Subject: cleaning robots for our terminal halls

Hello,

We are the technology company of an airport. We want to build our own autonomous floor scrubber-dryer and run it among passengers, 50 machines a year. Night crews no longer keep up, and we want a machine that we can repair and change ourselves.

One charge should last three hours and clean 5,000 m² of polished stone at 1 m/s. It carries at least 50 litres of clean water, and up to 70 kg of water in all. It must pass a 1,000 mm doorway, and be no more than 1,150 mm long and 1,450 mm high. Dry, it may weigh 230 kg, the limit of our van's tail lift. Full, it has to climb the 6 % ramps between halls. It works indoors, wet with mild detergent.

It must stop for a person lying on the floor, and at the top of stairs. The protective stop has to reach PL d to ISO 13849-1. Staff must be able to push a dead machine away; allow 300 N on whatever they push.

Advertising pays for part of this. Each side carries a 27-inch screen, 364 × 665 mm and 39 mm deep, fixed at its front corners on 350 × 600 mm. The media firm must be able to swap one without opening the machine.

In its bay the robot charges, fills from a G1/2 connection and empties into a floor gully without help. Staff also need to empty it by hand. Cleaners change brushes and wiper rubbers with one hex key at most.

Our workshop is a sheet-metal fabricator with two welders. We aim at 25,000 euros a machine in parts and labour, and have 40,000 euros for tooling in all.

Regards,
Head of Robotics

# The design

## What the area, the door and the ramp ask for

- **Width.** 5,000 m² in 3 h is 0.46 m²/s, so 0.46 m of net width at 1 m/s. I scrub 564 mm; the rest covers overlaps and turns.
- **Energy.** I budget 950 W on average: 950 × 3 = 2,850 Wh. A 25.6 V, 150 Ah pack holds 3,840 Wh.
- **Water.** 50 litres over 5,000 m² is 10 ml/m², too little for one pass. The water must be filtered and used again.
- **Mass.** I estimate 180 kg dry. With 70 kg of water and some growth, I size for 275 kg, or 2,700 N.
- **Ramp.** With 2 % rolling drag, 2,700 × (0.06 + 0.02) = 216 N.

## Layout choices

| Question | Taken | Alternative | Why it loses |
|---|---|---|---|
| Brushes | two 280 mm discs | one 564 mm disc | The castor sweeps back to 260 mm ahead of the middle. Behind that, the disc would reach 304 mm aft, through the drive motors at 215. |
| Drive wheels | beside the body, 690 mm track | under the 660 mm body, 610 mm track | The tipping edge comes in from 170 to 156 mm from the middle. |
| Squeegee steering | two parallel links | one central pivot | An end roller meets the drive wheel after less than 10°. |
| Battery | low, under a saddle-shaped tank | upright behind the tanks | It is 212 mm thick; there are 199 mm to the door's stop. |
| Skin | folded sheet | moulded shell | Large moulds would take the tooling money, and the workshop already folds sheet. |

## Brushes that sink as they wear

Each disc has its own 12 N m gearmotor. At an estimated 90 N per brush, friction of 0.4 and a 0.11 m mean radius, it needs 4 N m.

The deck hangs on parallel 180 mm links, which keep it level without slides in the spray. The actuator works a 97 mm horn. Lifting 180 N takes 180 × 180 / 97 = 334 N of its 1,000 N. Its 33 mm of lowering stroke gives 61 mm at the deck: 30 to the floor, and 31 to wear the 36 mm bristles down to 5. The actuator's pin runs in a slot, so the tool's own weight sets the brush pressure.

At a 1,400 N stall the tip sees 754 N. With three quarters of that on the nearer arm, 566 N × 135 mm / 576 mm³ = 133 MPa, which S355 bears.

## A blade that wipes its own wheel tracks

The drive wheels roll through wet floor and their outer faces are 740 mm apart. The blade therefore follows them. In a turn it shifts 50 mm sideways, so it reaches 440 mm from its middle: 440 − 50 = 390 mm still covers the wheel's 370. Two springs bring it back, and a roll pivot of 3° each way lets it follow the floor.

Small castors hold its height after the blades have laid over by 4 mm. The blower draws 25 l/s through the 38 mm hose, or 22 m/s.

## Drive wheels

The gearmotors give 2 × 18 / 0.08 = 450 N against 216. With the mass near the middle, each wheel carries 2,700 × 310 / 525 / 2 = 800 N. The wheel's centre is 40 mm outside the outer bearing, and the bearings are 28 apart. The outer one takes 800 × 68 / 28 = 1.9 kN; a 6204 has a static rating of about 6.5 kN. The 20 mm axle sees 800 × 40 / 785 = 41 MPa.

Spring-applied brakes hold the wheels when power fails. A grip in front of the push handle releases both while it is squeezed, and a switch on each keeps the drives dead meanwhile. With a release that locks open, the full robot, let go on a ramp, would roll off with 2,700 × (0.06 − 0.02) = 108 N; this grip springs back and the brakes close. It has a key lock because passengers can reach it. The push handle stands 76 mm off the panel: 42 for the fingers, 12 for the grip, 20 for its pull and 2 to spare. It is a 20 mm bar: 300 × 424 / 4 / 785 = 40 MPa.

## Tanks that must not cave in

The clean tank straddles the battery, and the recovery tank stands on its step. At the vacuum switch's 0.12 bar, a recovery side wall of 0.535 × 0.435 m carries 2.8 kN, and the clean tank's tall tower bulges under its own water. Both tanks therefore get upright flutes, and pipe stays welded through facing walls.

The recovery tank holds about 37 litres at its switch, by estimate, because its level must stay under the drain hose's mouth. A second pump returns its water through a filter while the robot works.

The clean tank's outlet lies 80 mm below the door's sill, so a hose led out over the sill would not empty it. Each robot therefore needs a 3 m siphon hose of 19 mm bore, with a squeeze bulb and a weighted end; it is still to be added to the model. It goes in by the filler under the roof hatch, straight down the tower to the bottom of the left leg, and runs out into a gully. The right leg follows through the hose that joins the two, but slowly, because its ports are 8 mm wide. The siphon therefore draws air with up to 84 × 433 × 200 mm, or 7 litres, still above the right leg's port; the bulb is squeezed again every few minutes until no more comes. The right leg then keeps 84 × 433 × 24 mm, or 0.9 litres, below its port.

## Seeing a person on the floor

The safety scanner hangs under the bumper's top and looks out 157 mm above the floor, lower than a lying body. I estimate a 0.40 m stop from 1 m/s, 0.48 on damp stone. Down a damp 6 % ramp it is longer: with 0.1 s to react, the slope leaves 0.73 of 1.32 m/s² of braking, and 0.1 + 1 / (2 × 0.73) = 0.78 m. With a tenth less braking it is 0.93 m. A field of 0.7 m, enough on the level, would be 0.23 m short of that. I set it to 1.1 m, against an estimated 0.93 + 0.10 for the scanner's tolerance = 1.03 m; passers-by stop the robot more often for it. If the longest stop measured on a ramp wet with detergent needs more, the field grows with it.

At a ramp's crest a longer field does not help, because the scanner looks out level over the falling floor. It sees a body 200 mm thick only (200 − 157) / 0.06 = 717 mm ahead of the castor, or 0.56 m ahead of the bumper. A damp stop that begins there takes about 0.69 m. From 0.5 m/s it takes at most 0.05 + 0.25 / (2 × 0.60) = 0.26 m, so the robot has to cross crests at that speed. The safety relay has to watch the speed there, which it does not do yet.

The middle cliff sensor, 700 mm up and tilted 35° down, sees the floor 700 / tan 35° = 1,000 mm ahead of the panel, or 1.09 m ahead of the castor's contact. Tilted 50°, it would see 0.68 m ahead, which covers a stop on the level but not one down the damp ramp. A ramp's crest puts the floor 9 % farther off and a 150 mm step 21 %, so the sensors trip between the two. Head-on, the robot has to keep 1.09 m from stairs; it cleans that strip in passes along them.

## Materials and processes at 50 a year

| Pieces | Material | Process | What it asks of the shape |
|---|---|---|---|
| Rails, cross tubes, posts | S235 | sawn tube | square ends, flat weld faces |
| Floor plate, legs, tower, bumper | S235 | laser, brake, weld | tabs and slots place the tower |
| Lift arms | S355, 6 mm | laser, reamed | flat links |
| Shell, door, pockets | 5052, 2 mm | laser, brake, rolled corners | separate rims and caps |
| Brush deck, squeegee crown | 5052, 8 mm | laser | flat plates |
| Axles; housings, brush hubs | 304; 6061 | turned | round, bored from one end |
| Tanks | HDPE, 6 and 8 mm | rotomoulded | even walls, large radii |
| Roof and console | ABS, 3 mm | vacuum-formed in one shared tool | 1.5° draft |
| Blade retainer, rollers | acetal | routed, turned | plain plate and rod |
| Blades, skirts | natural rubber, EPDM | cut from sheet | flat strips, bent on fitting |

The price aim settles the rest. Motors, actuators, castors, brushes, battery, sensors, pumps and valves are bought, and only the tanks, the top and the lidar's base need forming tools.

## Cables and hoses

Most power runs low behind the door and most signals run over the top plate, nearly all to one electronics box. Leads to the deck and the squeegee's hose have slack for the lifts. Sockets are keyed, but the two-pin leads of the level and vacuum switches would also fit outputs on the neighbouring board. They are tied close to their own sockets so that they cannot reach.

## Building and servicing

1. Weld the chassis, ream the tower's pivots in line, then coat it.
2. Hang the deck, lifts and drives.
3. Set in the tanks and lower the upper frame over them.
4. Slide the battery in from the front; fit electronics, panels, screens and roof.
5. Add the bumper, carrier, brushes and squeegee.

A screen comes off by four screws under its taped bezel. Plungers push the brushes off. Two knobs release the squeegee. The rear blade has two thumb screws and one hex screw, the front blade five hex screws of the same size.

## Check against the brief

- **50 a year:** no process needs a larger run; the welding hours have to be worked out for two welders.
- **5,000 m², three hours, 1 m/s:** capacity suffices (6,090 m² without overlaps); to be tested, above all how long filtered water stays usable.
- **50 litres, 70 kg:** about 57 litres by estimate; to be confirmed on the first tank. The frame is sized for the 70 kg, but 57 + 37 litres would be 94 kg: the controller must keep the fill valve shut until the recovery tank is empty.
- **Doorway:** met, 885 mm. In a turn one blade end reaches 492 mm from the centreline, 8 mm short of the jamb, so the robot has to go through straight.
- **Length and height:** met, 1,019 mm with the squeegee castors trailing, and 1,311 mm.
- **230 kg dry:** 180 kg estimated, 205 with the growth allowed for. Both pass; to be weighed.
- **6 % ramp:** met for drive force. The raised blade sinks 273 × 0.06 = 16 mm of its 25 at the ramp's foot. Full, the robot tips at an estimated 17°.
- **Wet use with detergent:** to be tested.
- **Lying person, stairs, PL d:** not met for a person who lies just beyond a damp crest, until the safety relay holds the robot to 0.5 m/s there. Not met either when it backs into its bay: no scanner or cliff sensor looks aft, so both have to be added there. Ahead, by the sums above, the cliff sensors (1.09 m against 0.93) and the field (1.1 m against 1.03) would cover a stop down a damp ramp. That isn't shown until the response times of scanner, cliff sensors, relay, contactors and brakes are added up and compared with the 0.1 s assumed. Nor is PL d, which has to be calculated from the failure data of every device. The whole chain is to be tested, also on a ramp wet with detergent and at its crest.
- **300 N push:** met for the handle, at 40 MPa of the 205 or so at which 304 yields; the drag of the released gearboxes, and of brushes that the self-locking lift leaves down, is to be tested, and so is the force that holds the brake grip.
- **Screens, one hex key:** met; the seats take 364 × 665 × 39 mm with screws at 350 × 600 mm, and a 3 mm key fits every hex screw of the blades.
- **G1/2:** open; the fill coupling's own G1/2 thread only holds it in the robot. The bay's connection needs the mating quick coupling, which isn't in the model yet.
- **Hand emptying:** met, for the recovery tank by its drain hose, but for the clean tank only once the siphon hose is added; how much water stays in the clean tank's right leg, 0.9 litres by estimate, is to be tested.
- **Unattended charging, filling and emptying:** provided for; docking to be tested.
- **25,000 euros, 40,000 for tooling:** not costed; quotes have to be added up before release. Folded skin, bought drives and few forming tools serve them.

Three points stay open. The recovery tank is smaller than the fill, so a blocked filter ends the run early; the airport has to be asked whether that will do. The discs leave 4 mm between them; unless the loaded bristles spread over it, one disc has to move ahead of the other and inward, so that their paths overlap. Along a wall, 110 to 160 mm stays unscrubbed, depending on how far the squeegee is pushed aside, because it is wider than the brushes; that takes a side brush, or the airport's word that cleaners do the edges.

design.py (build123d, millimetres) builds the pieces and their assembly, and ends with product, the parts list, where each made piece names the folder of its shop programs. Its other words: bodies: what moves as one, the first standing still; joins: how the copies of a body hold; joints: a tree, each at 0 in the pose drawn; stops: copies that meet at the end of a range; loops: pins that close a linkage; rolls: how it runs on the floor; springs: their two ends; cables: drawn only; order: each copy with the way it comes from, and how far; show: about six seconds of the product at work; along: threaded on before the wire is fixed; carries: the load of its use; yearly: how many are made in a year; spec: the ratings, loads, sizes and flows of such a product; drives: what moves each axis; tools: tool points with their payload. Part 1 of 6:

FILE: design.py
"""Autonomous floor scrubber-dryer for airport halls. x to its right, y forward, z up; deck and squeegee raised for travel."""

import functools
import math

from build123d import *


UP, DOWN, RIGHT, LEFT, FORE, AFT = (0, 0, 1), (0, 0, -1), (1, 0, 0), (-1, 0, 0), (0, 1, 0), (0, -1, 0)
SIDES, CUT = (1, -1), Mode.SUBTRACT
PITCH = {3: 0.5, 4: 0.7, 5: 0.8, 6: 1, 8: 1.25, 10: 1.5, 16: 1.5, 20: 1.5}
TIGHT = 0.03  # a dowel's hole is reamed this much small
CLEAR = {3: 3.4, 4: 4.5, 5: 5.5, 6: 6.6, 8: 9, 10: 11}

# Shell
HALF_W, HALF_L, CORNER_R = 330, 400, 80
SHELL_Z, SHELL_TOP, SKIN = 280, 1025, 2
SHELL_H = SHELL_TOP - SHELL_Z
SEAM_Y, SEAM_GAP, RIM_W = 232, 1.5, 30
CORNER_X, CORNER_Y = HALF_W - CORNER_R, HALF_L - CORNER_R
END_SCREWS = [(s * x, y) for s in SIDES for x, y in ((110, 381), (311, 265))]
SIDE_SCREW_X, SIDE_SCREW_Y = 311, 150
HOSE_POCKET, FILL_POCKET, CHARGE_POCKET = (393, 915), (767, 915), (393, 541)
POCKET_X = CORNER_X + CORNER_R / 2
FILL_Z, CHARGE_Z, CHARGE_PITCH = 827, 467, 70
DOOR_W, DOOR_Z, DOOR_H, DOOR_DEEP, DOOR_GAP = 420, 403, 537, 22, 2.5
DOOR_SWING, HINGE_DEEP, HINGE_T, HINGE_GAP = 110, 11, 6, (1.6, 0.6)
HINGE_X = -DOOR_W / 2 - DOOR_GAP + HINGE_DEEP * math.tan(math.radians(DOOR_SWING / 2))
HINGE_Y = -HALF_L + HINGE_DEEP
LATCH_X, LATCH_Z, LATCH_SCREW = 152, 670, 39
FOAM_T, FOAM_SQUEEZE = 5, 1.5
STOP_Y = -HALF_L + DOOR_DEEP + FOAM_T - FOAM_SQUEEZE  # face of the door stop
HANDLE_X, HANDLE_Y, HANDLE_Z, HANDLE_D, HANDLE_R = 212, -486, 977, 20, 30
ROSETTE_D, ROSETTE_T = 38, 5
SCREEN_W, SCREEN_H, SCREEN_Z, SCREEN_DEEP = 364, 665, 652, 36
PICTURE_W, PICTURE_H, PICTURE_RISE = 336, 618, 10
SCREEN_CORNERS, LUG_T, LUG_FACE, SCREEN_SEAT = [(sx * 175, sy * 300) for sx in SIDES for sy in SIDES], 4, 6, 21
SCREEN_CASE, SCREEN_SOCKET = (260, 420, 16), -85
REAR_RANGER, FRONT_RANGER = (-268, 609), (289, 560)
RANGER_L, RANGER_SOCKET = 27, (0, 8, -22)
NOSE_RANGER, DEPTH_Z, DEPTH_PITCH, SPEAKER_Z, SPEAKER_PITCH = (170, 760), 930, 112, 800, 72
DEPTH_TILT, CLIFF_TILT, CLIFF_X, CLIFF_Z, CLIFF_TURN, CLIFF_PITCH = 35, 35, 215, 700, 15, 32  # tilts are below the level
COVER_W, COVER_Z, COVER_LAP, SHIM_T = 350, (288, 520), 22, 1.6  # the battery's way out
COVER_SCREWS = [(s * (COVER_W + COVER_LAP) / 2, z) for s in SIDES for z in (310, 415, 520)]
FAN, FAN_SIZE, FAN_T, FAN_PITCH = (-110, 880), 80, 25, 71.5  # 80 mm fan
FAN_SCREWS = [(sx * FAN_PITCH / 2, sy * FAN_PITCH / 2) for sx in SIDES for sy in SIDES]
DRAIN_Y, DRAIN_Z, DRAIN_TOP, CLIP_Z, CLIP_T, CLIP_PITCH = -362, 438, 860, 766, 15, 56
HOSE_D, HOSE_BORE, HOSE_GRIP, PIPE_D = 46, 38, 2, 32

# Roof
ROOF_REAR, ROOF_H, RIDGE_Y, ROOF_WALL = 55, 125, -110, 3
ROOF_DRAFT, TRIM_GAP = 1.5, 0.5  # draft, and the gap under a trimmed rim
ROOF_TOP = SHELL_TOP + ROOF_H
ROOF_SEAM, SEAM_LEAN = 135, 24
ROOF_SLOPE = math.atan2(ROOF_H - ROOF_REAR, HALF_L + RIDGE_Y)
WELL_W, WELL_L, WELL_Y, WELL_Z, WELL_SLOPE, WELL_DRAFT = 372, 196, -232, 82, 10, 35
TOUCH_WINDOW, TOUCH_SCREWS = (316, 156), [(sx * 168, sy * 70) for sx in SIDES for sy in SIDES]
BAR_L, BAR_H, BAR_W, BAR_Y, BAR_MITRE, BAR_SCREW, MIKE_X, MIKE_LEAD = 426, 33, 44, -82, 30, 150, 17, 3
BUTTON_X, BUTTON_Y = 255, -266  # stop button on the left, reset button on the right
WHITE_LAMP, RED_LAMP, LAMP_Z, LAMP_H, LAMP_PITCH = (-62, 54), (26, 112), 58, 76, 50
REAR_CAMERA, SIDE_CAMERA = (161, 34), (195, 66)
HATCH_W, HATCH_L, HATCH_Y, BOW_Y, BOW_T = 470, 234, 142, 145, 2
MAGNETS, MAGNET_D = [(sx * 200, sy * (HATCH_L / 2 - 9)) for sx in SIDES for sy in SIDES], 8  # clear of the tank's lid
ANTENNA, ANTENNA_X, ANTENNA_Y = (110, 20, 3), 190, -45
ROOF_SCREWS = [(s * 280, y) for s in SIDES for y in (-95, 55, 120, 300)]
LIDAR_Y, LIDAR_D, LIDAR_H, LIDAR_SCREW = 338, 102, 81, 30
BASE_H, BASE_FOOT, BASE_HEAD, BASE_WALL = 80, (116, -68, 54), (68, -52, 50), 2  # half width, rear, front
MAST_SCREWS, MAST_T = [(s * 56, y) for s in SIDES for y in (-34, 22)], 3

# Chassis
FLOOR_Z, FLOOR_T, FLOOR_INSET = SHELL_Z + SKIN, 5, 8
FLOOR_TOP = FLOOR_Z + FLOOR_T
TUBE, TUBE_WALL, TUBE_R, RAIL_X, RAIL_Y = 40, 3, 4.5, 236, (-300, 340)
RAIL_Z, CROSS_Y = FLOOR_Z - TUBE, 280
LEG_X, LEG_W, LEG_T, LEG_Z = RAIL_X + TUBE / 2, 104, 5, 30
GUARD_X, GUARD_Z = 231, (150, 215)
NOSE_W, NOSE_T, NOSE_Y = 150, 8, (300, 390)
CASTOR_Y, CASTOR_H, CASTOR_D, CASTOR_TRAIL = 345, 128, 100, 35
CASTOR_HOLES = [(sx * 40, sy * 30) for sx in SIDES for sy in SIDES]  # 100 x 80 castor plate
RISER_X, RISER_Y = 150, -215
GROMMETS, GROMMET_D = [(-130, -215), (-48, -232), (100, -215)], 40
INTAKE, HANGER_X, HANGER_Y, HANGER_DROP = (120, -340), 207, (60, -40), 50
TOWER_TABS, LUG_TAB, TAB_H, TAB_PLAY = [(-150, -120), (120, 150)], (2, 12), 4, 0.2  # tabs in the floor plate's slots place them for welding
BUMPER_X, BUMPER_Y, BUMPER_CORNER, BUMPER_Z, BUMPER_T = 370, (175, 450), 105, (50, 222), 2
BEVEL_ANGLE, BEVEL_LEG, BUMPER_SCREW_Y = 55, 52, (285, 325)
BEVEL_OUT = BUMPER_T * math.sin(math.radians(BEVEL_ANGLE)) + BEVEL_LEG * math.cos(math.radians(BEVEL_ANGLE))
BEVEL_Z = BUMPER_Z[1] - BUMPER_T * (2 - math.cos(math.radians(BEVEL_ANGLE))) - BEVEL_LEG * math.sin(math.radians(BEVEL_ANGLE))
SCANNER_Y, SCANNER_W, SCANNER_H, SCANNER_SCREW, SCANNER_SOCKET, BUMPER_RANGER_Z = 385, 60, 80, 20, 12, 115
WINDOW_Z, WINDOW_Y, WINDOW_END = 145, 395, 20  # the scanner looks out over this edge of the skirt and ahead of the ribs
RIB_X, RIB_T, LIP_W, LIP_T, LIP_Z = 246, 3, 18, 5, 72
EDGE_LEAD = (205, 65)  # where the safety edge's lead passes the bumper
GLOW_X, GLOW_Y, GLOW_L = 268, 190, 240

# Traction; the stack is measured outward from the leg's outer face
AXLE_Y, WHEEL_D, WHEEL_W, TRACK = -215, 160, 50, 690
AXLE_Z = WHEEL_D / 2
AXLE_D, BEARING_D, BEARING_W, SEAL_D, SLEEVE_D, SPIGOT_D = 20, 47, 14, 40, 25, 56  # 6204 bearings, 25 x 40 x 7 seal
HOUSING_L, HOUSING_FLANGE, HUB_AT, HUB_L = 64, 10, 5 * BEARING_W, 40
DRIVE_SCREWS = [(sx * 25, sy * 25) for sx in SIDES for sy in SIDES]
STUB_D, STUB_L, STUB_KEY, WHEEL_KEY = 16, 35, (5, 28, -18), (6, 28, 89)  # DIN 6885 keys: width, length, place
SWITCH, SWITCH_SEAT, SWITCH_PITCH = (10, 30, 12), (38, 0, -157), 22  # on each motor, beside its brake's release lever
MUDGUARD = [(-88, 5), (-88, 40), (-44, 86), (-14, 86)]  # outer face about the axle
MUDGUARD_W, MUDGUARD_SCREWS = 118, [(-28, 62), (0, 62)]

# Lifts
LINK_T, LINK_W, LINK_X, PIN_D, BUSH_D = 6, 24, 66, 10, 12
CHEEK_T, PIVOT_PLAY = 6, 1
CHEEK_X = LINK_X + LINK_T / 2 + 1 + PIVOT_PLAY + CHEEK_T / 2
PIVOT_Z, DECK_PIVOT, DECK_LINK, CARRIER_PIVOT, CARRIER_LINK = (158, 203), -40, 180, -140, 150
TORQUE_AT, TORQUE_D, HORN, HORN_X = 45, 20, 97, 32
ACTUATOR_L, FORK_W, STROKE, FLOAT = 180, 22, (-11, 33), 24  # the deck follows its bristles down to 5 mm, the squeegee a floor 22 mm lower
ACTUATOR_Z = PIVOT_Z[0] + HORN

# Brush deck
BRUSH_X, BRUSH_Y, BRUSH_D, BRUSH_Z = 142, DECK_PIVOT + DECK_LINK, 280, 30
DECK_R, DECK_Z, DECK_T, SHROUD_T, SHROUD_Z = 150, 99, 8, 4, 64
DECK_TOP = DECK_Z + DECK_T
SHROUD_GAP, SKIRT_GAP, SKIRT_Z, SKIRT_SCREWS = 20, 28, (32, 56), (-140, -70, 0, 70, 140)
SKIRT_T, BAND_T, BAND_W, RING_T, RING_PLAY, RING_TOP = 2, 1, 12, 3, 1, 72
SKIRT_R, SKIRT_SCREW_Z = DECK_R + RING_PLAY + RING_T, SKIRT_Z[1] - BAND_W / 2
GUIDES, GUIDE_Z, GUIDE_D, SKIRT_FLOAT = (-135, -50, 50, 135), 93, 5.5, 30  # the skirt rides up as the bristles wear
BRUSH_SCREWS, BRUSH_FLANGE = [(sx * 43, sy * 43) for sx in SIDES for sy in SIDES], 12
DRIVER_Z, DRIVER_H, DRIVER_FLANGE, DRIVER_NOSE, DRIVER_PINS = 66, 30, 10, 50, 40
DRIVER_BOSS, DRIVER_RECESS = (40, 6), (33, 9)  # the hub's screw lies above the brush's block
NOZZLE_Y, VALVE_Y, VALVE_PITCH = 74, 25, 52
DECK_ROLLER = (262, 45)
EJECTOR, EJECTOR_D, EJECTOR_STROKE = (220, -60), 16, 22

# Squeegee
BLADE_Z, BLADE_T, BLADE_SQUEEZE, BLADE_LAY = 25, 4, 0.2, 4  # the blades lay over by BLADE_LAY before the castors bear
REAR_R, REAR_APEX, REAR_END, FRONT_R, FRONT_APEX, FRONT_END = 760, -484, 440, 940, -442, 424  # the blades' inner faces
REAR_C, FRONT_C = REAR_APEX + REAR_R, FRONT_APEX + FRONT_R
WALL_T, WALL_Z, WALL_END, CROWN_Z, CROWN_T, RETAINER_T = 3, 45, 412, 74, 8, 30
WALL_OUT = BLADE_T - BLADE_SQUEEZE + WALL_T
CROWN_TOP = CROWN_Z + CROWN_T
INNER_KNOB, OUTER_KNOB, END_ROLLER, SPIGOT = (145, -452), (258, -424), (398, -367), (-80, -459)
THUMB_X, FRONT_SCREW_PITCH, BLADE_SCREW_Z, WALL_TOP = 335, 180, 61, CROWN_Z - 0.3
TAIL_Y, TAIL_T, TAIL_RISE, TAIL_H, TAIL_D, TAIL_TRAIL, TAIL_TURN = -513, 6, 24, 64, 50, 18, 125
SWING_X, SWING_Y, SWING_LINK, SWING, SWING_STOP, STOP_D = 215, CARRIER_PIVOT - CARRIER_LINK, 100, 30, 40, 10
SWING_FRONT, SWING_W, SWING_H = SWING_Y - 5, 26, 30
SWING_REAR = SWING_FRONT - SWING_LINK
SWING_PIN, SWING_BUSH, SWING_BUSH_L = 16, 18, 12
PLATE_T = 8
PLATE_TOP = CROWN_TOP + PLATE_T
STOP_X = SWING_X - SWING_STOP * math.sin(math.radians(SWING)) - (SWING_W + STOP_D) / 2 * math.cos(math.radians(SWING))
STOP_BACK = SWING_STOP * math.cos(math.radians(SWING)) - (SWING_W + STOP_D) / 2 * math.sin(math.radians(SWING))
ROLL, ROLL_Z, YOKE_Y, YOKE_H = 3, 106, (SWING_Y + 9, SWING_Y - 67), 28  # the squeegee rocks about y
YOKE_Z = ROLL_Z - (ROLL_Z - PLATE_TOP - (CHEEK_X + CHEEK_T / 2) * math.sin(math.radians(ROLL))) / math.cos(math.radians(ROLL))  # the cheeks' feet are its stops
SPRING_POSTS, SPRING_POST_D, SPRING_Z = ((15, -356), (190, SWING_REAR)), 6, 69.5
SPRING_D, SPRING_WIRE, SPRING_COILS, SPRING_FREE = 18, 1.8, 48, 117  # 0.45 N/mm
SPRING_L = math.dist(*SPRING_POSTS) - SPRING_POST_D
ROLLER_D, ROLLER_H, ROLLER_BORE = 80, 24, 12

# Upper frame, tanks and equipment
POST, POST_WALL, POST_R, POST_X, POST_Y, FOOT_T, FOOT_PITCH = 30, 2, 3, 285, 255, 6, 70
TOP_T = 4
TOP_Z = SHELL_TOP - SKIN - SHIM_T - TOP_T
BRACE_T, UPPER_BAR, LOWER_BAR = 5, (923, 997), (500, 590)
BAR_FACE = -POST_Y - POST / 2 - BRACE_T
# The clean tank is a saddle over the battery with a tower on its left. The recovery tank stands on the saddle's step, which falls to the rear.
TANK_X, TANK_REAR, TANK_FRONT, TANK_TOP, TANK_WALL, TANK_R = 260, -175, 360, 990, 6, 16
TUNNEL, TOWER_X, STEP_H, STEP_SLOPE, NOTCH = (164, 224), -75, 268, 1.5, (120, -85)  # the tunnel's half width and height
DIRTY_X, DIRTY_Z = TOWER_X + 7, FLOOR_TOP + STEP_H
DIRTY_WALL = 8
CLEAN_H, DIRTY_H, CLEAN_PARTING = TANK_TOP - FLOOR_TOP, TANK_TOP - DIRTY_Z, (TUNNEL[1] + STEP_H) / 2
# Ports and switches are (x, y, height over the floor). Fill and return fall in over an air gap, 23 above the overflow's lip.
CLEAN_PORTS = {"outlet": (-214, TANK_REAR, 321), "fill": (-222, TANK_REAR, 957), "return": (-112, TANK_REAR, 957), "right leg": (227, NOTCH[1], 321)}
CLEAN_LEVELS, OVERFLOW, OVERFLOW_Z = [(-222, TANK_REAR, 395), (-167, TANK_REAR, 915)], (-198, -98), (250, 930)
# The full switch trips 20 under the level at which 25 l/s of air draw the float shut (845), and both lie under the drain hose's mouth.
REUSE_PORT, SUCTION_Z, DIRTY_LEVELS = (222, TANK_REAR, 625), 922, [(58, TANK_REAR, z) for z in (650, 825)]
VACUUM_PORT = (DIRTY_LEVELS[0][0], TANK_REAR, 945)
FLOAT_SEAT, FLOAT_TUBE, FLOAT_BORE, FLOAT_GROOVE, BALL_D, CAGE_L = 900, 50, 42, (18, 22), 56, 90
DUCT_Z, DUCT_LEG = 955, 30
DUMP_VALVE, DUMP_SCREWS, SPOUT_Z, DRAIN_BACK = (198, -125), [(s * 28, 0) for s in SIDES], (70, FLOOR_TOP + 22), -293
OUTLET = (DUMP_VALVE[0], DUMP_VALVE[1] - 2)  # its spigot leans with the tank's bottom
PORT_D, LEVEL_D, BOSS_D, BOSS_H, FILLER, FILLER_D = 16, 20, 26, 10, (-167, HATCH_Y), 80
VACUUM, VACUUM_SCREW = (45, -95), 80
LID, LID_D, LID_BORE, LID_THREAD, LEDGE_H = (111, HATCH_Y), 208, 196, 216, 6  # float and basket both hang under the lid
FLOAT_AT, BASKET, BASKET_D, HANGER_T = (VACUUM[0], LID[1]), (RISER_X, LID[1]), 114, 1.5
EXHAUST, EXHAUST_Z, MUFFLER_L, MUFFLER_DROP = (4, -234), 32, 188, 80
EXHAUST_TURN, EXHAUST_REACH = math.degrees(math.atan2(EXHAUST[1] - VACUUM[1], EXHAUST[0] - VACUUM[0])), math.dist(EXHAUST, VACUUM)
NEST, NEST_W, NEST_L, NEST_H = ((DIRTY_X + TANK_X) / 2, 120), 210, 360, 20
COLUMNS, COLUMN_R = [(70, NEST[1] + s * 70) for s in SIDES], (20, 18)  # they tie the tunnel's roof to the step
FLUTE_R, FLUTE_BLEND, SIDE_FLUTE, END_FLUTE, FLUTE_PITCH = 12, 18, 22, 15, 85
TOWER_FLUTE, END_FLUTES = FAN[0] - 10, (16, 97, 178)
CLEAT, CLEAT_T, CLEAT_H, CLEAT_PLAY = 30, 4, 40, 3
TIE_X, TIE_Y, TIE_GAP, PAD_X, PAD_D, PAD_T, PAD_SQUEEZE = 274, 10, 15, (-205, -105, -15, 205), 20, 6, 1
TIE_Z = TANK_TOP + PAD_T - PAD_SQUEEZE
STUD_L, PILLAR_THREAD = 45, 15
FLUTE_Y = [TIE_Y + k * FLUTE_PITCH for k in range(-1, 4)]  # each pillar stands at a flute
# Stays of 32 x 4.4 pipe are welded through facing walls, between the flutes. At 0.15 bar the recovery tank's walls draw in 3 mm, with 8 MPa
# at most (3.3 in running); the full clean tank, after creep, bulges 5.5 mm and its tunnel sags 4.5.
STAY_WALL, STAY_OUT, STAY_Y = 4.4, 2, [y + FLUTE_PITCH / 2 for y in FLUTE_Y[1::2]]
TOWER_STAYS, CROSS_STAYS = [(-TANK_X, y, z) for y in STAY_Y for z in (630, 790)], [(DIRTY_X, y, 750) for y in STAY_Y]
LONG_STAY = (sum(END_FLUTES[1:]) / 2, TANK_REAR, 710)
BATTERY, BATTERY_Y, TRAY_T = (308, 408, 212), 29, 2  # 150 Ah pack
CLAMP_T, CLAMP_W, CLAMP_SCREW = 3, 44, (12, 18)
PUMPS, PUMP_SCREWS = [(-180, -338), (-40, -338)], [(sx * 35, sy * 37) for sx in SIDES for sy in SIDES]
PUMP_PORTS, PUMP_H, PUMP_FOOT, DUMP_FOOT = (35, 57), 86, 5, 6
FLUSH_VALVE, FLUSH_SCREWS, FLUSH_PORT, FLUSH_BARB = (222, -326), [(-24, s * 25) for s in SIDES], 49, 32
FILTER, FILTER_PITCH, BREAKER, BREAKER_PITCH, FILL_VALVE = (122, 525), 50, (-14, 525), 70, (-222, 525)
FILTER_OUT, FILTER_PORTS, BOWL_TOP, BOWL_L, BOWL_TAIL, BOWL_THREAD = 50, (50, -28), -44, 80, 20, (52, 8)
CHARGE_FUSE, FUSE_PITCH, RELEASE, RELEASE_PULL = (-106, 525), 66, (-110, HANDLE_Z), 20
BOX_W, BOX_H, BOX_DEEP, BOX_T, BOX_Z = 380, 446, 83, 3, 782
BOX_SCREWS = [(s * 165, v) for s in SIDES for v in (154, -204)]
BOX_ENTRIES, ENTRY_DEEP = {1: (-110, -50, 40, 88), -1: (-120, -72, 50, 121)}, 54  # top and bottom
UNITS = {  # width, height, depth and place in the electronics box
    "Computer": (160, 104, 70, (-70, 93)), "Router": (60, 74, 25, (55, 93)), "Converter": (50, 74, 32, (122, 93)), "Branch fuses": (30, 50, 30, (167, 70)),
    "Safety relay": (45, 76, 72, (140, -30)), "Precharge resistor": (16, 50, 16, (174, -30)), "Traction driver": (104, 76, 32, (-122, -137)),
    "Contactor": (38, 64, 72, (121, -137)), "Brush driver": (56, 76, 30, (8, -137)), "Fuse block": (40, 76, 34, (-44, -137)),
    "Control fuse": (44, 22, 24, (70, -203))}
TWINS, UNIT_EAR = {"Brush driver": 64, "Contactor": 41}, 6  # the step to a unit's second copy
LYING, SMA_X, SMA_Z, SMA_L = ("Control fuse",), 18, 13, 8  # units with their ears at the sides; the router's antenna sockets
BOARDS = {"Controller board": (140, 90, (-110, -30)), "Power board": (140, 100, (40, -30))}
BOARD_T, BOARD_EDGE, STANDOFF_H = 1.6, 5, 12
PLUG_SPAN, PLUG_EDGE, RIBBON_X = 108, 13, 58
PLUG_ROWS = {  # keyed sockets along the upper and the lower edge of each board
    "Controller board": ([f"ranger {k}" for k in range(1, 9)], ["level 1", "level 2", "drives", "battery", "computer", "level 3", "level 4", "vacuum", "converter", "stop signal"]),
    "Power board": (["floor lamp 1", "floor lamp 2", "white lamp 1", "white lamp 2", "red lamp 1", "red lamp 2", "blower", "fan", "safety relay"],
                    ["pump 1", "lift 1", "pump 2", "lift 2", "valve 1", "valve 2", "valve 3", "supply", "valve 4"])}
PLUGS = {board: {name: (PLUG_SPAN * (k / (len(row) - 1) - 0.5), s * (BOARDS[board][1] / 2 - PLUG_EDGE)) for s, row in zip(SIDES, rows) for k, name in enumerate(row)}
         | {"ribbon": (side * RIBBON_X, 3)} for side, (board, rows) in zip(SIDES, PLUG_ROWS.items())}


def at(x=0, y=0, z=0, way=UP, across=None):
    """A place whose z points along way."""
    way = Vector(way).normalized()
    across = Vector(across or (RIGHT if abs(way.X) < 0.9 else FORE))
    return Location(Plane((x, y, z), x_dir=across - way * across.dot(way), z_dir=way))


def polar(r, degrees, z=0):
    return r * math.cos(math.radians(degrees)), r * math.sin(math.radians(degrees)), z


def outline(*corners):
    """A face through corners (u, v) or (u, v, radius)."""
    edges, runs = [], []
    for before, corner, after in zip(corners[-1:] + corners[:-1], corners, corners[1:] + corners[:1]):
        p, r = Vector(*corner[:2]), sum(corner[2:])
        back, on = (Vector(*before[:2]) - p).normalized(), (Vector(*after[:2]) - p).normalized()
        half = math.radians(back.get_angle(on)) / 2
        runs.append((p + back * r / math.tan(half), p + on * r / math.tan(half)))
        if r:
            edges.append(Edge.make_three_point_arc(runs[-1][0], p + (back + on).normalized() * (r / math.sin(half) - r), runs[-1][1]))
    edges += [Edge.make_line(a[1], b[0]) for a, b in zip(runs, runs[1:] + runs[:1]) if (a[1] - b[0]).length > 1e-6]
    return Face(Wire.combine(edges)[0])


def oblong(u, v, r=0):
    return outline((u[0], v[0], r), (u[1], v[0], r), (u[1], v[1], r), (u[0], v[1], r))


def strip(t, r, *path):
    """The section of a sheet that lies to the left of path and is bent to the inside radius r."""
    points = [Vector(*p) for p in path]
    ways = [(b - a).normalized() for a, b in zip(points, points[1:])]
    near, far = [], []
    for p, a, b in zip(points, ways[:1] + ways, ways + ways[-1:]):
        q, turn = p + Vector(-a.Y - b.Y, a.X + b.X) * t / (1 + a.dot(b)), a.cross(b).Z
        radii = (0, 0) if abs(turn) < 1e-9 else (r + t, r) if turn > 0 else (r, r + t)
        near.append((p.X, p.Y, radii[0]))
        far.append((q.X, q.Y, radii[1]))
    return outline(*near, *far[::-1])


def slab(axis, face, start, end, mode=Mode.ADD):
    """Extrudes a face along an axis; its (u, v) are (y, z), (x, z) or (x, y)."""
    plane, way = {"x": (Plane.YZ.offset(start), RIGHT), "y": (Plane.XZ.offset(-start), FORE), "z": (Plane.XY.offset(start), UP)}[axis]
    extrude(plane * face, end - start, dir=way, mode=mode)


def block(x, y, z, r=0, mode=Mode.ADD):
    slab("z", oblong(x, y, r), *z, mode)


def span(size, middle=0):
    return middle - size / 2, middle + size / 2


def rods(d, starts, way, length, mode=Mode.ADD):
    add([Solid.make_cylinder(d / 2, length, Plane(p, z_dir=way)) for p in starts], mode=mode)


def holes(d, starts, way, depth):
    rods(d, starts, way, depth, CUT)


def spun(*profile):
    """A solid of revolution about z from (diameter, z) or (diameter, z, chamfer)."""
    points = []
    for before, corner, after in zip(profile[-1:] + profile[:-1], profile, profile[1:] + profile[:1]):
        p = Vector(corner[0] / 2, 0, corner[1])
        points += [p + (Vector(q[0] / 2, 0, q[1]) - p).normalized() * corner[2] for q in (before, after)] if corner[2:] else [p]
    return Solid.revolve(Face(Wire.make_polygon(points)), 360, Axis.Z)


def turned(*profile, place=Location(), mode=Mode.ADD):
    add(place * spun(*profile), mode=mode)


def blind(d, depth):
    """A drilled hole that runs along +z and ends in the drill's point."""
    return spun((0, 0), (d, 0), (d, depth), (0, depth + 0.3 * d))


def tapped(d, starts, way, depth):
    """Blind threads, drilled three pitches deeper."""
    for p in starts:
        add(at(*p, way) * blind(round(d - PITCH[d] + 0.01, 1), depth + 3 * PITCH[d]), mode=CUT)
    holes(d, starts, way, depth)


def flange(a, b, t, r, angle, leg, wider=(0, 0), flare=(0, 0)):
    """Folds a leg up (or down) from the edge a to b of a sheet that lies on z = 0, to the left of that edge."""
    a, b, rise = Vector(*a), Vector(*b), Vector(0, 0, t)
    along = (b - a).normalized()
    out = along.cross(Vector(UP))
    hinge = Axis(a + Vector(0, 0, t + r), -along) if angle > 0 else Axis(a - Vector(0, 0, r), along)
    add(Solid.revolve(Face(Wire.make_polygon([a, b, b + rise, a + rise])), abs(angle), hinge))
    ends = [[p] + ([p + out, p + out + along * s * w] if w else []) + [p + out * leg + along * s * (w + f)] for p, s, w, f in zip((a, b), (-1, 1), wider, flare)]
    add(Solid.extrude(Face(Wire.make_polygon(ends[0] + ends[1][::-1])), rise).rotate(hinge, abs(angle)))


def tray(w, l, t, deep_x, deep_y):
    """A sheet on z = 0 with four flanges up, their corners relieved; deep_x for the two at the ends of x."""
    x, y = w / 2 - 2 * t, l / 2 - 2 * t
    corners = [(x, -y + t), (x, y - t), (x - t, y), (-x + t, y), (-x, y - t), (-x, -y + t), (-x + t, -y), (x - t, -y)]
    slab("z", outline(*corners), 0, t)
    for k, deep in enumerate((deep_x, deep_y) * 2):
        flange(corners[2 * k], corners[2 * k + 1], t, t, 90, deep - 2 * t, wider=(2 * t - 0.3,) * 2)


def hoop(inside, t, z, middle, half, mode=Mode.ADD):
    """Part of a ring about z, half degrees to each side of the direction middle."""
    section = Plane.XZ * oblong((inside, inside + t), z)
    revolve(section.rotate(Axis.Z, middle - half), Axis.Z, 2 * half, mode=mode)


def hexagon(flats):
    return outline(*[polar(flats / math.sqrt(3), 60 * k)[:2] for k in range(6)])


def hose(outside, bore, radius, *points):
    """A hose through points, bent to that radius."""
    with BuildLine(mode=Mode.PRIVATE) as line:
        FilletPolyline(*points, radius=radius)
    start = Plane(points[0], z_dir=Vector(points[1]) - Vector(points[0]))
    add(Solid.sweep(Face(Wire.make_circle(outside / 2, start), [Wire.make_circle(bore / 2, start)]), line.wire()))


def flat(points, z):
    return [(x, y, z) for x, y in points]


def both(x, y):
    return [(x, y), (-x, y)]


def keyed_socket(x=0, y=0, z=0, way=DOWN):
    """A round socket with one key, sunk in a face that looks along way."""
    add(at(x, y, z, way) * Pos(0, 0, -3) * (Solid.make_cylinder(3.5, 4) - Solid.make_box(2, 1.5, 4, Plane((2.5, -0.75, 0)))), mode=CUT)


def pipe(outside, bore, length):
    with BuildPart() as tube:
        turned((bore, 0), (outside, 0), (outside, length), (bore, length))
    return tube.part


# Shell

# The depth camera sees the floor from 0.45 m ahead. The cliff sensors watch it 1.09 m ahead of the castor, the outer two beside the wheels' tracks.
DEPTH_CAMERA = at(0, HALF_L, DEPTH_Z, FORE, LEFT)
CLIFFS = [at(k * CLIFF_X, HALF_L, CLIFF_Z, FORE, LEFT) * Rot(0, 0, -k * CLIFF_TURN) for k in (1, -1, 0)]
SENSOR_SCREWS = [p * Pos(s * pitch / 2, 0) for p, pitch in [(DEPTH_CAMERA, DEPTH_PITCH)] + [(p, CLIFF_PITCH) for p in CLIFFS] for s in SIDES]


def end_panel():
    """The wrapped skin of an end, its face toward +y."""
    y = SEAM_Y + SEAM_GAP / 2
    slab("z", strip(SKIN, CORNER_R - SKIN, (HALF_W, y), (HALF_W, HALF_L), (-HALF_W, HALF_L), (-HALF_W, y)), 0, SHELL_H)


def make_rear_panel():
    with BuildPart() as panel:
        end_panel()
        mirror(about=Plane.XZ, mode=Mode.REPLACE)
        block(span(DOOR_W + 2 * DOOR_GAP), span(20, -HALF_L), span(DOOR_H + 2 * DOOR_GAP, DOOR_Z + DOOR_H / 2 - SHELL_Z), mode=CUT)
        for side, (low, high) in ((1, HOSE_POCKET), (-1, FILL_POCKET), (-1, CHARGE_POCKET)):
            block(span(100, side * (CORNER_X + 50)), span(100, -CORNER_Y - 50), (low - SHELL_Z, high - SHELL_Z), mode=CUT)
        holes(HANDLE_D + 1.5, [(s * HANDLE_X, -HALF_L, HANDLE_Z - SHELL_Z) for s in SIDES], FORE, SKIN)
        holes(18.5, [(RELEASE[0], -HALF_L, RELEASE[1] - SHELL_Z)], FORE, SKIN)
        holes(18.5, [(-HALF_W, REAR_RANGER[0], REAR_RANGER[1] - SHELL_Z)], RIGHT, 2 * HALF_W)
    return panel.part


def make_front_panel():
    with BuildPart() as panel:
        end_panel()
        holes(18.5, [(-HALF_W, FRONT_RANGER[0], FRONT_RANGER[1] - SHELL_Z)], RIGHT, 2 * HALF_W)
        holes(18.5, [(s * NOSE_RANGER[0], HALF_L, NOSE_RANGER[1] - SHELL_Z) for s in SIDES], AFT, SKIN)
        for d, places in ((14, [DEPTH_CAMERA] + CLIFFS), (CLEAR[4], SENSOR_SCREWS)):
            holes(d, [p.position - Vector(0, 0, SHELL_Z) for p in places], AFT, SKIN)
        slab("y", oblong(span(COVER_W), [z - SHELL_Z for z in COVER_Z], 6), HALF_L - SKIN, HALF_L, CUT)
        holes(5.4, [(x, HALF_L, z - SHELL_Z) for x, z in COVER_SCREWS], AFT, SKIN)
        holes(CLEAR[4], [(s * SPEAKER_PITCH / 2, HALF_L, SPEAKER_Z - SHELL_Z) for s in SIDES], AFT, SKIN)
        for k, length in enumerate((30, 46, 50, 46, 30)):  # loudspeaker's slots
            slab("y", oblong(span(length), span(4, SPEAKER_Z - SHELL_Z + 9 * (k - 2)), 2), HALF_L - SKIN, HALF_L, CUT)
        for k, length in enumerate((34, 56, 68, 74, 74, 68, 56, 34)):  # fan's outlet
            slab("y", oblong(span(length, FAN[0]), span(6, FAN[1] - SHELL_Z + 9 * (k - 3.5)), 3), HALF_L - SKIN, HALF_L, CUT)
        holes(CLEAR[4], [(FAN[0] + x, HALF_L, FAN[1] + z - SHELL_Z) for x, z in FAN_SCREWS], AFT, SKIN)
    return panel.part


def make_battery_cover():
    with BuildPart() as cover:
        slab("y", oblong(span(COVER_W + 2 * COVER_LAP), (SHELL_Z + 2, COVER_Z[1] + COVER_LAP / 2), 8), 0, SKIN)
        holes(CLEAR[4], [(x, 0, z) for x, z in COVER_SCREWS], FORE, SKIN)
    return cover.part


def make_panel_rim():
    x, y, end = HALF_W - SKIN, HALF_L - SKIN, SEAM_Y + SEAM_GAP / 2
    with BuildPart() as rim:
        slab("z", strip(RIM_W, CORNER_R - SKIN - RIM_W, (x, end), (x, y), (-x, y), (-x, end)), 0, SKIN)
        holes(CLEAR[5], flat(END_SCREWS, 0), UP, SKIN)
        holes(8, [(-px - u, -py - v, 0) for px, py in PUMPS for u, v in PUMP_SCREWS if v < 0], UP, SKIN)  # room for the tips of the pumps' screws
    return rim.part


def make_side_panel():
    """Its outer face lies on z = 0, with y up."""
    with BuildPart() as panel:
        tray(2 * SEAM_Y - SEAM_GAP, SHELL_H, SKIN, 14, RIM_W + SKIN)
        block(span(SCREEN_W + 2), span(SCREEN_H + 2, SCREEN_Z - SHELL_Z - SHELL_H / 2), (0, SKIN), 21, CUT)
        holes(CLEAR[5], [(s * SIDE_SCREW_Y, -SHELL_H / 2, HALF_W - SIDE_SCREW_X) for s in SIDES], FORE, SHELL_H)
    return panel.part


def pocket(side, heights):
    """The two walls of a corner pocket about the corner's centre."""
    reach = CORNER_R - SKIN
    path = [(0, -reach), (0, 0), (side * reach, 0)]
    slab("z", strip(SKIN, SKIN, *path[::side]), 0, heights[1] - heights[0])


def make_hose_pocket():
    x = POCKET_X - CORNER_X
    with BuildPart() as walls:
        pocket(1, HOSE_POCKET)
        holes(HOSE_D + 5, [(x, 0, DRAIN_Z - HOSE_POCKET[0])], FORE, SKIN)
        holes(CLEAR[5], [(x + s * CLIP_PITCH / 2, 0, CLIP_Z + CLIP_T / 2 - HOSE_POCKET[0]) for s in SIDES], FORE, SKIN)
    return walls.part


def make_fill_pocket():
    with BuildPart() as walls:
        pocket(-1, FILL_POCKET)
        holes(21.5, [(CORNER_X - POCKET_X, 0, FILL_Z - FILL_POCKET[0])], FORE, SKIN)  # G1/2
    return walls.part


def make_charge_pocket():
    x, z = CORNER_X - POCKET_X, CHARGE_Z - CHARGE_POCKET[0]
    with BuildPart() as walls:
        pocket(-1, CHARGE_POCKET)
        holes(20, [(x, 0, z)], FORE, SKIN)
        holes(CLEAR[5], [(x, 0, z + s * CHARGE_PITCH / 2) for s in SIDES], FORE, SKIN)
    return walls.part


def make_pocket_cap():
    reach = CORNER_R - SKIN
    with BuildPart() as cap:
        slab("z", outline((-SKIN, -SKIN), (reach, -SKIN), (reach, reach, reach), (-SKIN, reach)), 0, SKIN)
    return cap.part


def make_door():
    """Its outer face lies on z = 0, with y down."""
    with BuildPart() as door:
        tray(DOOR_W, DOOR_H, SKIN, DOOR_DEEP, DOOR_DEEP)
        holes(6.3, [(HINGE_X, -DOOR_H / 2, HINGE_DEEP)], FORE, DOOR_H)
        latch = DOOR_Z + DOOR_H / 2 - LATCH_Z
        block(span(23, LATCH_X), span(57, latch), (0, SKIN), 3, CUT)
        holes(CLEAR[4], [(LATCH_X, latch + s * LATCH_SCREW, 0) for s in SIDES], UP, SKIN)
    return door.part


def make_hinge_lug():
    with BuildPart() as lug:
        slab("z", outline((-24, SKIN - HINGE_DEEP), (24, SKIN - HINGE_DEEP), (24, 11, 5), (-24, 11, 5)), 0, HINGE_T)
        holes(6 - TIGHT, [(0, 0, 0)], UP, HINGE_T)
    return lug.part


def make_door_stop():
    x = DOOR_W / 2 + DOOR_GAP + 1
    with BuildPart() as stop:
        slab("z", strip(SKIN, SKIN, (x - 18, STOP_Y), (x, STOP_Y), (x, SKIN - HALF_L)), *span(DOOR_H - 20))
    return stop.part


def make_door_seal():
    with BuildPart() as seal:
        block((-14, 0), (-FOAM_T, 0), span(DOOR_H - 24))
    return seal.part


def make_latch_body():
    with BuildPart() as body:
        block(span(34), span(97), (0, 6), 17)
        block(span(22), span(56), (-24, 0), 3)
        block(span(20), span(66), (3, 6), 10, CUT)
        holes(12.2, [(0, 0, -24)], UP, 30)
        holes(4, [(0, s * LATCH_SCREW, 0) for s in SIDES], UP, 5)
    return body.part


LATCH_CAM, CAM_W, CAM_EDGE, CAM_RAMP = STOP_Y + SKIN + HALF_L, 20, 0.8, 12


def make_latch_handle():
    with BuildPart() as handle:
        block(span(16), span(62), (6.2, 10), 8)
        turned((0, 7), (16, 7), (16, 3.1), (12, 3.1), (12, -24.1), (16, -24.1), (16, -LATCH_CAM), (0, -LATCH_CAM))
        block(span(8), span(8), (-LATCH_CAM - 2.8, -LATCH_CAM))  # 8 mm square for the cam
        holes(4, [(0, 0, -LATCH_CAM - 2.8)], UP, 10)
    return handle.part


def make_latch_cam():
    with BuildPart() as cam:
        block((-10, 58), span(CAM_W), (0, 3), 8)
        block(span(8.2), span(8.2), (0, 3), mode=CUT)
        slab("x", outline((-CAM_W / 2, CAM_EDGE), (-CAM_W / 2, 3), ((3 - CAM_EDGE) / math.tan(math.radians(CAM_RAMP)) - CAM_W / 2, 3)), -10, 58, CUT)  # draws the door in
    return cam.part


def make_handle():
    reach = HANDLE_Y - BAR_FACE
    with BuildPart() as handle:
        with BuildLine() as path:
            FilletPolyline((-HANDLE_X, 0), (-HANDLE_X, reach), (HANDLE_X, reach), (HANDLE_X, 0), radius=HANDLE_R)
        with BuildSketch(Plane((-HANDLE_X, 0, 0), z_dir=AFT)):
            Circle(HANDLE_D / 2)
        sweep(path=path.line)
        tapped(8, [(s * HANDLE_X, 0, 0) for s in SIDES], AFT, 20)
    return handle.part


def make_rosette():
    with BuildPart() as rosette:
        turned((HANDLE_D + 0.5, 0), (ROSETTE_D, 0), (ROSETTE_D, ROSETTE_T, 3), (HANDLE_D + 0.5, ROSETTE_T))
    return rosette.part


def make_screen():
    """Its back lies on z = 0, with y up. It is screwed on from outside, under its bezel."""
    w, h, deep = SCREEN_CASE
    with BuildPart() as screen:
        block(span(SCREEN_W), span(SCREEN_H), (deep, SCREEN_DEEP), 20)
        block(span(w), span(h), (0, deep), 10)
        block(span(PICTURE_W), span(PICTURE_H, PICTURE_RISE), (SCREEN_DEEP, SCREEN_DEEP + 3), 8)
        rods(12, flat(SCREEN_CORNERS, LUG_FACE), UP, deep - LUG_FACE)
        holes(CLEAR[4], flat(SCREEN_CORNERS, 0), UP, SCREEN_DEEP)
        holes(8.5, flat(SCREEN_CORNERS, SCREEN_SEAT), UP, SCREEN_DEEP - SCREEN_SEAT)
        keyed_socket(SCREEN_SOCKET, h / 2, deep / 2, FORE)
    return screen.part


def make_screen_bezel():
    with BuildPart() as bezel:
        block(span(SCREEN_W), span(SCREEN_H), (0, 3), 20)
        block(span(PICTURE_W + 2), span(PICTURE_H + 2, PICTURE_RISE), (0, 3), 9, CUT)
    return bezel.part


def make_ranger():
    """Its socket is in the side of the barrel, toward +y."""
    barrel = 2 * RANGER_SOCKET[1]
    with BuildPart() as ranger:
        turned((0, 2), (14, 2), (15, 3), (26, 3, 1), (26, 0), (18, 0), (18, -16), (barrel, -16), (barrel, -RANGER_L), (0, -RANGER_L))
        keyed_socket(*RANGER_SOCKET, FORE)
    return ranger.part


def wedge(pitch, tilt, lenses):
    """A sensor on the outside of a panel at z = 0, with y up. It looks tilt degrees below the level; its socket passes the panel."""
    half, foot, face = 22, 6, 30
    top, middle = (Vector(-half, foot) + Vector(polar(length, tilt)) for length in (face, face / 2))
    with BuildPart() as sensor:
        slab("x", outline((-half, 0), (half, 0), (half, 14, 3), (top.X, top.Y, 3), (-half, foot, 3)), *span(pitch + 14))
        holes(11, [(x, middle.X, middle.Y) for x in lenses], (0, *polar(1, tilt - 90)[:2]), 1)
        rods(11, [(0, 0, 0)], DOWN, 4)
        keyed_socket(z=-4)
        holes(4, flat(both(pitch / 2, 0), 0), UP, 10)
    return sensor.part


def make_depth_camera():
    return wedge(DEPTH_PITCH, DEPTH_TILT, (-28, 0, 28))


def make_cliff_sensor():
    return wedge(CLIFF_PITCH, CLIFF_TILT, (-8, 8))


def make_loudspeaker():
    with BuildPart() as speaker:
        block(span(SPEAKER_PITCH + 14), span(66), (-7, 0), 8)
        turned((0, -7), (60, -7), (40, -18), (40, -26), (0, -26))
        keyed_socket(32, 22, -7)
        turned((0, 0), (56, 0), (20, -12), (0, -9), mode=CUT)
        holes(4, [(s * SPEAKER_PITCH / 2, 0, 0) for s in SIDES], DOWN, 7)
    return speaker.part


def make_fan():
    with BuildPart() as fan:
        block(span(FAN_SIZE), span(FAN_SIZE), (0, FAN_T), 4)
        turned((34, 0), (FAN_SIZE - 3, 0), (FAN_SIZE - 3, FAN_T), (34, FAN_T), mode=CUT)
        for size in ((FAN_SIZE, 4), (4, FAN_SIZE)):
            block(span(size[0]), span(size[1]), (0, 3))
        for d in (46, 61):  # finger guard
            turned((d, 0), (d + 4, 0), (d + 4, 3), (d, 3))
        holes(CLEAR[4], flat(FAN_SCREWS, 0), UP, FAN_T)
    return fan.part


def make_fill_coupling():
    with BuildPart() as coupling:
        slab("z", hexagon(27), 0, 10)
        turned((0, 56), (16, 56, 1), (16, 44), (24, 44, 1), (24, 10), (20.955, 10), (20.955, -14), (12, -14), (12, -28), (0, -28))  # G1/2
        holes(9, [(0, 0, -28)], UP, 84)
    return coupling.part


def make_fill_elbow():
    with BuildPart() as elbow:
        hose(16, 12, 10, (0, 0, 0), (0, 22, 0), (24, 22, 0))
    return elbow.part


def make_charge_contacts():
    with BuildPart() as contacts:
        block(span(44), span(CHARGE_PITCH + 26), (0, 18), 5)
        for s in SIDES:
            block(span(30), span(28, s * 22), (18, 23), 3)
        rods(18, [(0, 0, 0)], DOWN, 10)
        holes(5, [(0, s * CHARGE_PITCH / 2, 0) for s in SIDES], UP, 12)
    return contacts.part

def make_drain_hose():
    """Its moulded elbow snaps into the back of the pocket, which is at the origin; from there it stands straight up to its cap."""
    y, top = DRAIN_Y + CORNER_Y, DRAIN_TOP - DRAIN_Z
    with BuildPart() as drain:  # without its corrugations
        hose(HOSE_D, HOSE_BORE, 24, (0, 2 * SKIN, 0), (0, y, 0), (0, y, top))
        turned((HOSE_D - 4, -2 * SKIN), (56, -2 * SKIN), (56, -SKIN), (HOSE_D + 5, -SKIN), (HOSE_D + 5, 0), (56, 0), (56, 9, 2), (HOSE_D - 4, 9), place=at(way=AFT))
        foot = CLIP_Z + CLIP_T - DRAIN_Z
        turned((HOSE_D - 2, foot), (54, foot), (58, foot + 6), (58, top - 26), (52, top - 22), (52, top), (HOSE_D - 2, top), place=Pos(0, y))  # pinch cuff
        turned((0, 16), (60, 16, 3), (60, -12), (HOSE_D, -12), (HOSE_D, 0), (0, 0), place=Pos(0, y, top))  # cap
        extrude(Pos(0, y, top) * Rot(0, 0, 40) * (Plane.XZ * strip(2.5, 14, (-27, 12), (-46, -4), (-46, -52), (-27, -72))), 6, both=True)  # tether
    return drain.part


def make_hose_clip():
    y = DRAIN_Y + CORNER_Y
    with BuildPart() as clip:
        slab("z", outline((-36, 0), (-36, -16, 2), (-29, -22, 4), (-29, y - 18, 5), (29, y - 18, 5), (29, -22, 4), (36, -16, 2), (36, 0)), 0, CLIP_T)
        holes(HOSE_D - 1, [(0, y, 0)], UP, CLIP_T)
        slab("z", outline((-19, y), (-19, y - 14), (-22, y - 19), (22, y - 19), (19, y - 14), (19, y)), 0, CLIP_T, CUT)
        tapped(5, [(s * CLIP_PITCH / 2, 0, CLIP_T / 2) for s in SIDES], AFT, 12)
    return clip.part


# Roof

WELL = at(0, WELL_Y, WELL_Z, (0, -math.sin(math.radians(WELL_SLOPE)), math.cos(math.radians(WELL_SLOPE))))
BUTTON, RESET = (at(s * BUTTON_X, BUTTON_Y, ROOF_REAR + (BUTTON_Y + HALF_L) * math.tan(ROOF_SLOPE), (0, -math.sin(ROOF_SLOPE), math.cos(ROOF_SLOPE))) for s in (-1, 1))


def band(way, along, z):
    """A place on the roof's band, with y up and z pointing out."""
    lean, (dx, dy, _) = math.tan(math.radians(ROOF_DRAFT)), way
    x, y = (dx * (HALF_W - z * lean), along) if dx else (along, dy * (HALF_L - z * lean))
    return at(x, y, z, (dx, dy, lean), (-dy, dx, 0))


CAMERAS = [band(AFT, *REAR_CAMERA), band(RIGHT, *SIDE_CAMERA), band(LEFT, *SIDE_CAMERA), band(FORE, 0, SIDE_CAMERA[1])]
WHITE_LAMPS, RED_LAMPS = ([band(way, lamp[0], LAMP_Z) for way in (RIGHT, LEFT)] for lamp in (WHITE_LAMP, RED_LAMP))


def pierce(d, places):
    add([p * Solid.make_cylinder(d / 2, 14, Plane.XY.offset(-9)) for p in places], mode=CUT)


@functools.cache
def roof_form(wall, foot=0):
    """The roof as a solid, wall inside its outer face, carried foot below its rim."""
    grow, drop = foot * math.tan(math.radians(ROOF_DRAFT)) - wall, wall / math.cos(ROOF_SLOPE)
    ridge = RIDGE_Y + wall * math.tan(ROOF_SLOPE / 2)
    with BuildPart() as form:
        with BuildSketch(Plane.XY.offset(-foot)):
            RectangleRounded(2 * (HALF_W + grow), 2 * (HALF_L + grow), CORNER_R + grow)
        extrude(amount=ROOF_H + foot + 5, taper=ROOF_DRAFT)
        rear = (-HALF_L - 20, ROOF_REAR - 20 * math.tan(ROOF_SLOPE) - drop)
        slab("x", outline(rear, (ridge, ROOF_H - wall, 30 - wall), (HALF_L + 20, ROOF_H - wall), (HALF_L + 20, 200), (rear[0], 200)), -400, 400, CUT)
        fillet([e for e in form.edges() if e.bounding_box().min.Z > 20 and abs(e.center().X) + abs(e.center().Y) > 200], 8 - wall)
        wide = wall * math.tan(math.radians(45 - WELL_DRAFT / 2))
        with BuildPart(mode=CUT) as well:
            with BuildSketch(Plane(WELL).offset(-wall)):
                RectangleRounded(WELL_W + 2 * wide, WELL_L + 2 * wide, 14 + wide)
            extrude(amount=30, taper=-WELL_DRAFT)
            fillet(min(well.faces(), key=lambda f: f.normal_at().Z).edges(), 3 + wall)
        slope = max((f for f in form.faces() if f.inner_wires()), key=lambda f: f.area)
        fillet(slope.inner_wires()[0].edges(), 7 - wall)
    return form.part


def seam(side):
    """The slanted edge of the roof (side 1) or of the console (side -1); z points away from the piece."""
    return Plane((0, ROOF_SEAM, 0), RIGHT, Vector(0, *polar(-side, SEAM_LEAN)[:2])).offset(-SEAM_GAP / 2)


def roof_skin(side):
    with BuildPart() as skin:
        add(roof_form(0, -TRIM_GAP))
        add(roof_form(ROOF_WALL, 1), mode=CUT)
        pierce(12.5, CAMERAS)
        pierce(CLEAR[6], [Pos(x, y, ROOF_H) for x, y in ROOF_SCREWS])
        block(span(HATCH_W), span(HATCH_L, HATCH_Y), (20, ROOF_H), 20, CUT)
        split(bisect_by=seam(side), keep=Keep.BOTTOM)
    return skin.part


def make_console():
    with BuildPart() as console:
        add(roof_skin(-1))
        block(span(TOUCH_WINDOW[0]), span(TOUCH_WINDOW[1], WELL_Y), (20, ROOF_H), 8, CUT)
        pierce(22.5, [BUTTON])  # 22 mm stop button
        pierce(12.5, [RESET])
        pierce(CLEAR[4], [WELL * Pos(*p) for p in TOUCH_SCREWS] + [p * Pos(0, s * LAMP_PITCH / 2) for p in WHITE_LAMPS + RED_LAMPS for s in SIDES])
        pierce(8, WHITE_LAMPS + RED_LAMPS + [Pos(s * MIKE_X, BAR_Y + MIKE_LEAD, ROOF_H) for s in SIDES])
        pierce(CLEAR[6], [Pos(x, y, ROOF_H) for x, y in both(BAR_SCREW, BAR_Y)])
    return console.part


def make_roof():
    with BuildPart() as roof:
        add(roof_skin(1))
        pierce(14, [Pos(x, LIDAR_Y + y, ROOF_H) for x, y in MAST_SCREWS + [(0, 0)]])
    return roof.part


def make_sensor_bar():
    with BuildPart() as bar:
        slab("x", outline((-BAR_W / 2, 0), (BAR_W / 2, 0), (BAR_W / 2 - 8, BAR_H), (8 - BAR_W / 2, BAR_H)), *span(BAR_L))
        top = BAR_L / 2 - BAR_H * math.tan(math.radians(BAR_MITRE))
        slab("y", outline((-BAR_L / 2, 0), (BAR_L / 2, 0), (top, BAR_H), (-top, BAR_H)), *span(BAR_W), Mode.INTERSECT)
        for s in SIDES:
            add(at(s * MIKE_X, -BAR_W / 2, BAR_H / 2, FORE, UP) * blind(10, 30), mode=CUT)
            holes(8, [(s * MIKE_X, MIKE_LEAD, 0)], UP, BAR_H / 2)
        tapped(6, [(s * BAR_SCREW, 0, 0) for s in SIDES], UP, 15)
    return bar.part


def make_microphone():
    with BuildPart() as microphone:
        turned((0, -1), (6, -1), (7, 0), (10.4, 0), (10.4, -10, 0.5), (0, -10))
    return microphone.part


def make_touch_panel():
    with BuildPart() as panel:
        block(span(356), span(182), (0, 7), 8)
        block(span(306), span(142), (-22, 0), 6)
        block(span(310), span(160), (6.6, 7), 2, CUT)
        holes(4, flat(TOUCH_SCREWS, 0), UP, 6)
        keyed_socket(z=-22)
    return panel.part


def make_stop_button():
    with BuildPart() as button:
        turned((0, 34), (20, 34), (30, 31), (30, 24), (21, 21), (21, 12), (29, 12, 1), (29, 3), (42, 3, 1), (42, 0), (22, 0), (22, -18), (20, -18), (20, -48), (0, -48))
        keyed_socket(z=-48)
    return button.part


def make_reset_button():
    with BuildPart() as button:
        turned((0, 1), (10, 1), (10, 1.5), (15, 1.5, 0.5), (15, 0), (12, 0), (12, -20), (0, -20))
        keyed_socket(z=-20)
    return button.part


def make_camera():
    with BuildPart() as camera:
        turned((0, 3), (8, 2.6), (16, 1.5), (16, 0), (12, 0), (12, -20), (0, -20))
        keyed_socket(z=-20)
    return camera.part


def lamp(width):
    with BuildPart() as lens:
        block(span(width), span(LAMP_H), (0, 7), 6)
        chamfer(lens.faces().sort_by(Axis.Z)[-1].edges(), 2)
        holes(4, [(0, s * LAMP_PITCH / 2, 0) for s in SIDES], UP, 6)
        keyed_socket()
    return lens.part


def make_white_lamp():
    return lamp(WHITE_LAMP[1])


def make_red_lamp():
    return lamp(RED_LAMP[1])


def make_antenna():
    """Stuck under the plastic console, which its waves pass."""
    with BuildPart() as antenna:
        block(span(ANTENNA[0]), span(ANTENNA[1]), (-ANTENNA[2], 0), 4)
    return antenna.part
